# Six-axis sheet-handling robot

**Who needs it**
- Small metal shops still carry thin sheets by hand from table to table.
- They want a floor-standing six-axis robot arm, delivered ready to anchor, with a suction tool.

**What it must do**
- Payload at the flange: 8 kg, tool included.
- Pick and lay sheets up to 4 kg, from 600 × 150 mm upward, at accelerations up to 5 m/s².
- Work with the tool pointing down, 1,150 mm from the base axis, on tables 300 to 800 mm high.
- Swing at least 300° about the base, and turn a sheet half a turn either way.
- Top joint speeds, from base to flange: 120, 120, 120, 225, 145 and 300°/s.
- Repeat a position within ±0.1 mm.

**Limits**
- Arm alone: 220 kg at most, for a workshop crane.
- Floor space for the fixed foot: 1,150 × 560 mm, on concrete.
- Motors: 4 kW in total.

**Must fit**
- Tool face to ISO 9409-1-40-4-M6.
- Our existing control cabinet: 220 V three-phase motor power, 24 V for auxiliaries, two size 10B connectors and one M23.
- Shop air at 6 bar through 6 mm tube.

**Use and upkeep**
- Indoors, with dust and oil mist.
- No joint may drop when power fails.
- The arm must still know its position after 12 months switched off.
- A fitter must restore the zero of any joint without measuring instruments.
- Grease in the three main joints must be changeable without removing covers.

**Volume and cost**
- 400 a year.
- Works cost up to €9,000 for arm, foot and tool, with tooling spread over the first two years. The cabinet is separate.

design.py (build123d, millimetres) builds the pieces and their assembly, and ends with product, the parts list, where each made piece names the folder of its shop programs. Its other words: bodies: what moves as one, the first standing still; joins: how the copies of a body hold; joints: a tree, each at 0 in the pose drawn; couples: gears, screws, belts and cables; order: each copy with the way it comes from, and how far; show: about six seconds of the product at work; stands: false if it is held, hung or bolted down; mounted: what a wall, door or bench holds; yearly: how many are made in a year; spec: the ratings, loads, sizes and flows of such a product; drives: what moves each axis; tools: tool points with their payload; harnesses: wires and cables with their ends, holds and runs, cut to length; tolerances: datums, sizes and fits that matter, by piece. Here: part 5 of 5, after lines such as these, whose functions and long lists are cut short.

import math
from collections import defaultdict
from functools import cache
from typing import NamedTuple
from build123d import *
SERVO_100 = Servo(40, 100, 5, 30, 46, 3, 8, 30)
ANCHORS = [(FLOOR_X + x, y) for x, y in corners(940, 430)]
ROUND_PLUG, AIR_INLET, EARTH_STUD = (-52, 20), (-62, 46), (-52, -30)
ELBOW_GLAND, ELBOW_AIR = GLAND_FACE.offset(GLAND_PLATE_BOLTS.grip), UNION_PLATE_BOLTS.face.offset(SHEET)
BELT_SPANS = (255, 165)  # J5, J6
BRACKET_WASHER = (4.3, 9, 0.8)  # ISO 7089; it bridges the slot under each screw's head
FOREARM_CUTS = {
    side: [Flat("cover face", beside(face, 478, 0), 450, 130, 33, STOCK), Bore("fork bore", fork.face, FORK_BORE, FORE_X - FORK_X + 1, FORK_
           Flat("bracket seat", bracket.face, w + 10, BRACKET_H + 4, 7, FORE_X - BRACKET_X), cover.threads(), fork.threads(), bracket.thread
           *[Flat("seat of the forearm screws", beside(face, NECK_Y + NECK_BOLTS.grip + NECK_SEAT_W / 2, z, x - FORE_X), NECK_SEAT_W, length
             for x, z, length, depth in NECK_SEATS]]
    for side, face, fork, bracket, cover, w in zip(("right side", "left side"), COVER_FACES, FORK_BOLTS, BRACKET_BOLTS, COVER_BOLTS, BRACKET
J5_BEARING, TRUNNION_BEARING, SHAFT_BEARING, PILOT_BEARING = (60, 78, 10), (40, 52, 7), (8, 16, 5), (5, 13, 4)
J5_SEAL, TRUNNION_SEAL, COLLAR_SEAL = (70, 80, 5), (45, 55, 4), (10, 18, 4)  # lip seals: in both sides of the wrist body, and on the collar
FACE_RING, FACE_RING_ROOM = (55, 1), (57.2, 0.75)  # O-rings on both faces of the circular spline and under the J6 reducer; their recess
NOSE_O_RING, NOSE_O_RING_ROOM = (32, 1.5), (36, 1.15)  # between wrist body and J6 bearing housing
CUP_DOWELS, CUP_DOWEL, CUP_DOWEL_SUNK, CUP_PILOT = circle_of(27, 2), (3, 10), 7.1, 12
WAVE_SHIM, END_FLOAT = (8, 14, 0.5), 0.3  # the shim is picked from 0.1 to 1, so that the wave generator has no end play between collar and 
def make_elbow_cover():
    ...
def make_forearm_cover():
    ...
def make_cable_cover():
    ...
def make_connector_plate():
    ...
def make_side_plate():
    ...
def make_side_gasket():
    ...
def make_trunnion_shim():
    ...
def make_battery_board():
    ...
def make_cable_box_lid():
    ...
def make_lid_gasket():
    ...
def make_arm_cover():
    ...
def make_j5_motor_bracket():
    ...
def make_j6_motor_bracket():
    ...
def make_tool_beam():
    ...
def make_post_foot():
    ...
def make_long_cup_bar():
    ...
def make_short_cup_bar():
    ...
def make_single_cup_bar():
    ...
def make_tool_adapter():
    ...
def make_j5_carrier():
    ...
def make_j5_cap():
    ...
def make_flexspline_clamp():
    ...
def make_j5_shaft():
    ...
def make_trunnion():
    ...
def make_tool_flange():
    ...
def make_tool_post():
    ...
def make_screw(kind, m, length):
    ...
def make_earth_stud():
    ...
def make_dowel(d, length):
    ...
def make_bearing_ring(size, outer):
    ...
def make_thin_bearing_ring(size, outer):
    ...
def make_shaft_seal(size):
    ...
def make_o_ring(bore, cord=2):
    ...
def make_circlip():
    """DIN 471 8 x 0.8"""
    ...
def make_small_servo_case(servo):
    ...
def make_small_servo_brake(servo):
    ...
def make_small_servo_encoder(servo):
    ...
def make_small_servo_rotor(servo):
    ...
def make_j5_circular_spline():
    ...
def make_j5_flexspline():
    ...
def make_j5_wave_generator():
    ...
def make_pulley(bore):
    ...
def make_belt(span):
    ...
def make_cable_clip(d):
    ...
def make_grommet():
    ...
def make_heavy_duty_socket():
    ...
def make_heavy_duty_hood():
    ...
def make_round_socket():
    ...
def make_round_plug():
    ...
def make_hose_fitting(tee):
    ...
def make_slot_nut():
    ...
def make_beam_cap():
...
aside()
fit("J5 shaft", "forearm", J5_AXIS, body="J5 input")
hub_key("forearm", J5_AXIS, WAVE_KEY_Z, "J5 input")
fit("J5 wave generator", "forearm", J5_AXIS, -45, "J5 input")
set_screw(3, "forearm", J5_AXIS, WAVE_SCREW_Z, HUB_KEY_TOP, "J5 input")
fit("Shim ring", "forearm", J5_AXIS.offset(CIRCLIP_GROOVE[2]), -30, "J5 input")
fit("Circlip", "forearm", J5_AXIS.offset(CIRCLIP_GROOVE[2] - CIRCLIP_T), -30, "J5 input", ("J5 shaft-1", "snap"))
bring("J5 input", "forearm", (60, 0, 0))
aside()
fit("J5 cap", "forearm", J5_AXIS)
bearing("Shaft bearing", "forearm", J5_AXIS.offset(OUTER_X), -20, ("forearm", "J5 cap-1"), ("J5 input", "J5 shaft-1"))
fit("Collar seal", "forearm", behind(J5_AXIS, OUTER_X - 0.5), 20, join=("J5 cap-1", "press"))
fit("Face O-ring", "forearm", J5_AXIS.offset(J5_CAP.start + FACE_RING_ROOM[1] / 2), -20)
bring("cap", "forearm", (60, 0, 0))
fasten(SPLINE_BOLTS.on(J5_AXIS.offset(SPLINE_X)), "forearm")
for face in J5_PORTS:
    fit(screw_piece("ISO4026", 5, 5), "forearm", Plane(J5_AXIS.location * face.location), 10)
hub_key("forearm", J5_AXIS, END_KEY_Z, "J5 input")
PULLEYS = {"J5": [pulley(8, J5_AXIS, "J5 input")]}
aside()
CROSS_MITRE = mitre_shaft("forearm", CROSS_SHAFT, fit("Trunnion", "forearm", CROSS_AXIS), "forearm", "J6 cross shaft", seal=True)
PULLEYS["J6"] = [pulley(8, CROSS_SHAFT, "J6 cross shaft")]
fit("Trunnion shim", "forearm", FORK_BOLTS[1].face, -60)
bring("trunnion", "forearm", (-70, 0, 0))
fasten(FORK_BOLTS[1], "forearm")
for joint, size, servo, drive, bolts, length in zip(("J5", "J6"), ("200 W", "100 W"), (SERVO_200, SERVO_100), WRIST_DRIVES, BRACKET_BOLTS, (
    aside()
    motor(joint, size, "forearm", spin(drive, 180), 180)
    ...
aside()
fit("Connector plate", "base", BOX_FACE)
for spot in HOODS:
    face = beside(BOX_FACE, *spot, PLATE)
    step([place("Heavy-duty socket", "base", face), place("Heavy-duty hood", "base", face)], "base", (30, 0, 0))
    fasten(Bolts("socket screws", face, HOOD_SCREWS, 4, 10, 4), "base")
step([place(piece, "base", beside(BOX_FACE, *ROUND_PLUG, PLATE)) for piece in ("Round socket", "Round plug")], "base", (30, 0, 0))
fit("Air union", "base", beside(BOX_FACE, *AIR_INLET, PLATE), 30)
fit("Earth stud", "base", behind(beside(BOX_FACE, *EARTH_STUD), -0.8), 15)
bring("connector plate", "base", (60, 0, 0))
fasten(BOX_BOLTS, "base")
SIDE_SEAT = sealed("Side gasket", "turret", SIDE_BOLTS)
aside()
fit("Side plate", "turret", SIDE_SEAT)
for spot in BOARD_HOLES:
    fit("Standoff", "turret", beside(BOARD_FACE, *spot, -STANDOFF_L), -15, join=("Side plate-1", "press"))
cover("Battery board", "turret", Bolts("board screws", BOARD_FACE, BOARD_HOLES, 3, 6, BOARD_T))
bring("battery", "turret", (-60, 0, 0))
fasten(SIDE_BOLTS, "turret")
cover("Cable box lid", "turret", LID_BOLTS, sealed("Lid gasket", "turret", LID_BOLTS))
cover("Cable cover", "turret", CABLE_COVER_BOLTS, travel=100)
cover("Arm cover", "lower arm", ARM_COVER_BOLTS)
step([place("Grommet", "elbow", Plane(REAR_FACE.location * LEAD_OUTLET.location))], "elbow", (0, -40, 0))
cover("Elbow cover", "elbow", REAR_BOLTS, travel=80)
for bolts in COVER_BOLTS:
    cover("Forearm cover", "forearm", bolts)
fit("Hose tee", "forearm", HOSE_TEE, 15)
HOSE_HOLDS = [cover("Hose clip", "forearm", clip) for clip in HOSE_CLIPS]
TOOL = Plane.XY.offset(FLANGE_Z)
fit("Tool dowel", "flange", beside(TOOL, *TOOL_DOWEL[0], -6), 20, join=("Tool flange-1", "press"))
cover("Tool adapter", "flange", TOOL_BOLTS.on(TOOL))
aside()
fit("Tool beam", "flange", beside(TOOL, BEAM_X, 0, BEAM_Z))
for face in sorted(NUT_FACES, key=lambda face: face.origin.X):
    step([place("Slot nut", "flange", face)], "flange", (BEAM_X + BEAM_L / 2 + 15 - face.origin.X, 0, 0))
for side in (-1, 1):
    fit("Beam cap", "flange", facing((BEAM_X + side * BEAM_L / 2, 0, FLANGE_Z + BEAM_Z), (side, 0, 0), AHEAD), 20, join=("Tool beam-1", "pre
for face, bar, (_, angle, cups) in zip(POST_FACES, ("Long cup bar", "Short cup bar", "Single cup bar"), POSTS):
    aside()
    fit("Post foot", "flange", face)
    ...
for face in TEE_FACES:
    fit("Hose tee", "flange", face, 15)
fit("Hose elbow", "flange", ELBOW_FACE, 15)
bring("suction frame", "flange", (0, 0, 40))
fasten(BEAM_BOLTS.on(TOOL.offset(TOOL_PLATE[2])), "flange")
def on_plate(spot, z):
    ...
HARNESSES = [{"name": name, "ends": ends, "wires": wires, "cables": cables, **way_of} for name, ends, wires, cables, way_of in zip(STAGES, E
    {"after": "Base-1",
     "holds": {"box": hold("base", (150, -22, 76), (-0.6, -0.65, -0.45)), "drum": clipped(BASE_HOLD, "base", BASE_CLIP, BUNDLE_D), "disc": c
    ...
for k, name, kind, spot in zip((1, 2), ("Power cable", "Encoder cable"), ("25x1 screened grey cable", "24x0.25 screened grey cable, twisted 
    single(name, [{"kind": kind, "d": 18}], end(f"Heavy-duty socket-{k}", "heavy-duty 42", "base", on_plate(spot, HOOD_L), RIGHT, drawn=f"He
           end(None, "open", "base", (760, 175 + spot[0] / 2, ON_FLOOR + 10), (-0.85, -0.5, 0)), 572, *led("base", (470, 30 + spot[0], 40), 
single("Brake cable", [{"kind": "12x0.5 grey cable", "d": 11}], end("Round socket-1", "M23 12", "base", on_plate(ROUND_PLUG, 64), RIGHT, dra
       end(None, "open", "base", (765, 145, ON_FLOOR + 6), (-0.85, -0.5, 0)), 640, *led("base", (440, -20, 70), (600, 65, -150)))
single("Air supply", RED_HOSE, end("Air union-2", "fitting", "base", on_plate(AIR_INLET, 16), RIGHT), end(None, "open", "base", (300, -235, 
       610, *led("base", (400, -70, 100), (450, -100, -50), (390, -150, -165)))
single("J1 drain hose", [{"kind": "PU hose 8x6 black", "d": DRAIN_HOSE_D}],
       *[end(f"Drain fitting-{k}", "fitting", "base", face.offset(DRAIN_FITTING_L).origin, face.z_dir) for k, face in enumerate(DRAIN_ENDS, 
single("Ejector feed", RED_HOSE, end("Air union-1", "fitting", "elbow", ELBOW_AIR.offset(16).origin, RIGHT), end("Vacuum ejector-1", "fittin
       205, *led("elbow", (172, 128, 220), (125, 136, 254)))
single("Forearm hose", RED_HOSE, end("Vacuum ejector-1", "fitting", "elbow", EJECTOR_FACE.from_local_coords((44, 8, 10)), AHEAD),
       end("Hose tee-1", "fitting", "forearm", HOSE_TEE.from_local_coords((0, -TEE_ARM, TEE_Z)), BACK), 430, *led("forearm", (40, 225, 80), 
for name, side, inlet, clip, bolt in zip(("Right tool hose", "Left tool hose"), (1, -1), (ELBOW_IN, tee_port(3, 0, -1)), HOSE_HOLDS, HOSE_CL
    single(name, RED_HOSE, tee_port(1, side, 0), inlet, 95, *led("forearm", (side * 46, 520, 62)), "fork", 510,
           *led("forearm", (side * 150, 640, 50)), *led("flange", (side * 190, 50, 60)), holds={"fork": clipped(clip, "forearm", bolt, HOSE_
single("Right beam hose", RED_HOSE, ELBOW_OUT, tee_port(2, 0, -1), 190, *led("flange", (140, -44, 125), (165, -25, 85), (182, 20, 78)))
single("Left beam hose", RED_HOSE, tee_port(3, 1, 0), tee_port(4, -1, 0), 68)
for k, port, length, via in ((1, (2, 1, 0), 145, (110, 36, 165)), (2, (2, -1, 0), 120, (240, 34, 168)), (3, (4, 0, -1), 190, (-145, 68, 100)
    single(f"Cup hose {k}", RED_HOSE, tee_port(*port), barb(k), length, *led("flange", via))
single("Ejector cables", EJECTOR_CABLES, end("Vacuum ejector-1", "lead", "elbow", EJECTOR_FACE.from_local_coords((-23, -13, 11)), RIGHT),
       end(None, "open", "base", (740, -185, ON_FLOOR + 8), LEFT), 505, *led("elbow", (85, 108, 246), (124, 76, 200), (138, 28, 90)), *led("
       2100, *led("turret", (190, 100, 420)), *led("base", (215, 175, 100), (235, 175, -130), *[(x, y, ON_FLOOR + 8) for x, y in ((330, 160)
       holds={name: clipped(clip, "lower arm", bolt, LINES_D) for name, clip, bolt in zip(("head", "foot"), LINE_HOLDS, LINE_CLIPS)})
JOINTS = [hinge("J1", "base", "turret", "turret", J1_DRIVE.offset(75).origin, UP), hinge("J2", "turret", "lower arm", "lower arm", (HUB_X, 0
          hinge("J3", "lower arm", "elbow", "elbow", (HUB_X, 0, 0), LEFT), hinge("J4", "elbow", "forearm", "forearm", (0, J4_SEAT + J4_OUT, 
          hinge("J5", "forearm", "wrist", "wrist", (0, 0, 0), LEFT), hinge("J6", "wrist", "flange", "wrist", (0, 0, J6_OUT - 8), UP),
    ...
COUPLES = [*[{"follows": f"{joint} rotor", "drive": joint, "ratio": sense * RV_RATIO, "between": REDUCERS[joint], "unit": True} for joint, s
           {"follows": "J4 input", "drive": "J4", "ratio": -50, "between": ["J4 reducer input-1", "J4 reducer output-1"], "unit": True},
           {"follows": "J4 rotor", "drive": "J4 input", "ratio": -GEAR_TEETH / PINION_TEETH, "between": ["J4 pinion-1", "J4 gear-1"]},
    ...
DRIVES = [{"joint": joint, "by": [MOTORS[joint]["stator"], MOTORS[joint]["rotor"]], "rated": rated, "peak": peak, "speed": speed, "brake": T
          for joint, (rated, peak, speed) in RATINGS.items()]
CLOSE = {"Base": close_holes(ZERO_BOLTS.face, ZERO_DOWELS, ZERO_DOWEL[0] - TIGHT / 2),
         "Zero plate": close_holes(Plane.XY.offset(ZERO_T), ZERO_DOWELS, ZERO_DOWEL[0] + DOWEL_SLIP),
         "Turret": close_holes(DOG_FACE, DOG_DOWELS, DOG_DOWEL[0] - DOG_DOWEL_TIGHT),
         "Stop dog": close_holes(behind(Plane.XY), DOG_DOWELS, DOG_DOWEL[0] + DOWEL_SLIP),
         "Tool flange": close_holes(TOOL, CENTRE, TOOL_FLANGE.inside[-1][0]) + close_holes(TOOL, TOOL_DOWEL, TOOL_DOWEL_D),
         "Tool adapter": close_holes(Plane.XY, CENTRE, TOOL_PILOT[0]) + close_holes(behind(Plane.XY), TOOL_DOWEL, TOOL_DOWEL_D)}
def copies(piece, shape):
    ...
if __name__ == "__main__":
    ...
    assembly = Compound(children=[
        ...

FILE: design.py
        *copies("Tool flange", make_tool_flange()),  # Tool flange
        *copies("J5 bearing outer ring", make_thin_bearing_ring(J5_BEARING, outer=True)),  # J5 bearing outer ring
        *copies("J5 bearing inner ring", make_thin_bearing_ring(J5_BEARING, outer=False)),  # J5 bearing inner ring
        *copies("Trunnion bearing outer ring", make_thin_bearing_ring(TRUNNION_BEARING, outer=True)),  # Trunnion bearing outer ring
        *copies("Trunnion bearing inner ring", make_thin_bearing_ring(TRUNNION_BEARING, outer=False)),  # Trunnion bearing inner ring
        *copies("J5 carrier", make_j5_carrier()),  # J5 carrier
        *copies("J5 seal", make_shaft_seal(J5_SEAL)),  # J5 seal
        *copies("Trunnion seal", make_shaft_seal(TRUNNION_SEAL)),  # Trunnion seal
        *copies("Collar seal", make_shaft_seal(COLLAR_SEAL)),  # Collar seal
        *copies("Face O-ring", make_o_ring(*FACE_RING)),  # Face O-ring
        *copies("Nose O-ring", make_o_ring(*NOSE_O_RING)),  # Nose O-ring
        *copies("Cup dowel", make_dowel(*CUP_DOWEL)),  # Cup dowel
        *copies("J5 flexspline", make_j5_flexspline()),  # J5 flexspline
        *copies("Flexspline clamp", make_flexspline_clamp()),  # Flexspline clamp
        *copies("Cap screw M5x16", make_screw("ISO4762", 5, 16)),  # Cap screw M5x16
        *copies("Pilot bearing outer ring", make_bearing_ring(PILOT_BEARING, outer=True)),  # Pilot bearing outer ring
        *copies("Pilot bearing inner ring", make_bearing_ring(PILOT_BEARING, outer=False)),  # Pilot bearing inner ring
        *copies("J5 circular spline", make_j5_circular_spline()),  # J5 circular spline
        *copies("J5 shaft", make_j5_shaft()),  # J5 shaft
        *copies("Shim ring", make_shim_ring(*WAVE_SHIM)),  # Shim ring
        *copies("Circlip", make_circlip()),  # Circlip
        *copies("J5 wave generator", make_j5_wave_generator()),  # J5 wave generator
        *copies("Set screw M3x5", make_screw("ISO4026", 3, 5)),  # Set screw M3x5
        *copies("J5 cap", make_j5_cap()),  # J5 cap
        *copies("Cap screw M3x20", make_screw("ISO4762", 3, 20)),  # Cap screw M3x20
        *copies("Pulley bore 8", make_pulley(8)),  # Pulley bore 8
        *copies("Trunnion", make_trunnion()),  # Trunnion
        *copies("Trunnion shim", make_trunnion_shim()),  # Trunnion shim
        *copies("J5 motor bracket", make_j5_motor_bracket()),  # J5 motor bracket
        *copies("Pulley bore 11", make_pulley(11)),  # Pulley bore 11
        *copies("Bracket washer", make_shim_ring(*BRACKET_WASHER)),  # Bracket washer
        *copies("J5 belt", make_belt(BELT_SPANS[0])),  # J5 belt
        *copies("Servo 100 W stator", make_small_servo_case(SERVO_100)),  # Servo 100 W stator
        *copies("Servo 100 W brake", make_small_servo_brake(SERVO_100)),  # Servo 100 W brake
        *copies("Servo 100 W encoder", make_small_servo_encoder(SERVO_100)),  # Servo 100 W encoder
        *copies("Servo 100 W rotor", make_small_servo_rotor(SERVO_100)),  # Servo 100 W rotor
        *copies("J6 motor bracket", make_j6_motor_bracket()),  # J6 motor bracket
        *copies("Cap screw M3x10", make_screw("ISO4762", 3, 10)),  # Cap screw M3x10
        *copies("J6 belt", make_belt(BELT_SPANS[1])),  # J6 belt
        *copies("Connector plate", make_connector_plate()),  # Connector plate
        *copies("Heavy-duty socket", make_heavy_duty_socket()),  # Heavy-duty socket
        *copies("Heavy-duty hood", make_heavy_duty_hood()),  # Heavy-duty hood
        *copies("Round socket", make_round_socket()),  # Round socket
        *copies("Round plug", make_round_plug()),  # Round plug
        *copies("Earth stud", make_earth_stud()),  # Earth stud
        *copies("Side plate", make_side_plate()),  # Side plate
        *copies("Side gasket", make_side_gasket()),  # Side gasket
        *copies("Standoff", make_standoff()),  # Standoff
        *copies("Battery board", make_battery_board()),  # Battery board
        *copies("Cap screw M3x6", make_screw("ISO4762", 3, 6)),  # Cap screw M3x6
        *copies("Button screw M4x10", make_screw("ISO7380", 4, 10)),  # Button screw M4x10
        *copies("Cable box lid", make_cable_box_lid()),  # Cable box lid
        *copies("Lid gasket", make_lid_gasket()),  # Lid gasket
        *copies("Cable cover", make_cable_cover()),  # Cable cover
        *copies("Arm cover", make_arm_cover()),  # Arm cover
        *copies("Button screw M4x12", make_screw("ISO7380", 4, 12)),  # Button screw M4x12
        *copies("Grommet", make_grommet()),  # Grommet
        *copies("Elbow cover", make_elbow_cover()),  # Elbow cover
        *copies("Forearm cover", make_forearm_cover()),  # Forearm cover
        *copies("Hose tee", make_hose_fitting(tee=True)),  # Hose tee
        *copies("Hose clip", make_cable_clip(HOSE_D)),  # Hose clip
        *copies("Tool dowel", make_dowel(6, 12)),  # Tool dowel
        *copies("Tool adapter", make_tool_adapter()),  # Tool adapter
        *copies("Cap screw M6x12", make_screw("ISO4762", 6, 12)),  # Cap screw M6x12
        *copies("Tool beam", make_tool_beam()),  # Tool beam
        *copies("Beam cap", make_beam_cap()),  # Beam cap
        *copies("Slot nut", make_slot_nut()),  # Slot nut
        *copies("Post foot", make_post_foot()),  # Post foot
        *copies("Tool post", make_tool_post()),  # Tool post
        *copies("Countersunk screw M6x16", make_screw("ISO10642", 6, 16)),  # Countersunk screw M6x16
        *copies("Cap screw M6x14", make_screw("ISO4762", 6, 14)),  # Cap screw M6x14
        *copies("Long cup bar", make_long_cup_bar()),  # Long cup bar
        *copies("Cup stem", make_cup_stem()),  # Cup stem
        *copies("Suction cup", make_suction_cup()),  # Suction cup
        *copies("Stem nut", make_thin_nut()),  # Stem nut
        *copies("Short cup bar", make_short_cup_bar()),  # Short cup bar
        *copies("Single cup bar", make_single_cup_bar()),  # Single cup bar
        *copies("Hose elbow", make_hose_fitting(tee=False)),  # Hose elbow
    ])

product = {
    "name": "Six-axis handling robot, 8 kg",
    "yearly": 400,
    "pieces": PIECES,
    "bodies": dict(BODIES),
    "joins": JOINS,
    "joints": JOINTS,
    "couples": COUPLES,
    "drives": DRIVES,
    "tools": [{"on": "Tool flange-1", "at": point("flange", TOOL.origin), "payload_kg": 8}],
    "harnesses": HARNESSES,
    "tolerances": {piece: {"features": features} for piece, features in CLOSE.items()},
    "order": BENCHES[0],
    "show": [{"move": {"J2": 22, "J3": -6, "J5": -16}, "seconds": 0.8},
             {"move": {"J2": -14, "J3": -12, "J5": 26}, "seconds": 0.8},
             {"move": {"J1": 90, "J2": -20, "J3": -28, "J4": 45, "J5": -10, "J6": -30}, "seconds": 1.2},
             {"move": {"J1": 175, "J2": 16, "J3": -20, "J4": 0, "J5": 4, "J6": 45}, "seconds": 1.3},
             {"move": {"J2": -6, "J3": -10, "J5": 16}, "seconds": 0.6},
             {"move": {"J1": 0, "J2": 0, "J3": 0, "J5": 0, "J6": 0}, "seconds": 2}],
    "stands": False,
    "mounted": ["Floor plate-1", *[f"Floor anchor-{k + 1}" for k in range(len(ANCHORS))]],
    "spec": {"grams": 180000 + 132000 + 2000,
             "volts": 220, "watts": 4000, "mates": [["Tool flange-1", "PCD 40"]],
             "flows": [{"of": "air", "bar": 6, "in": point("base", on_plate(AIR_INLET, 14)), "out": point("elbow", ELBOW_AIR.offset(14).origin), "bore": 3}]},
}
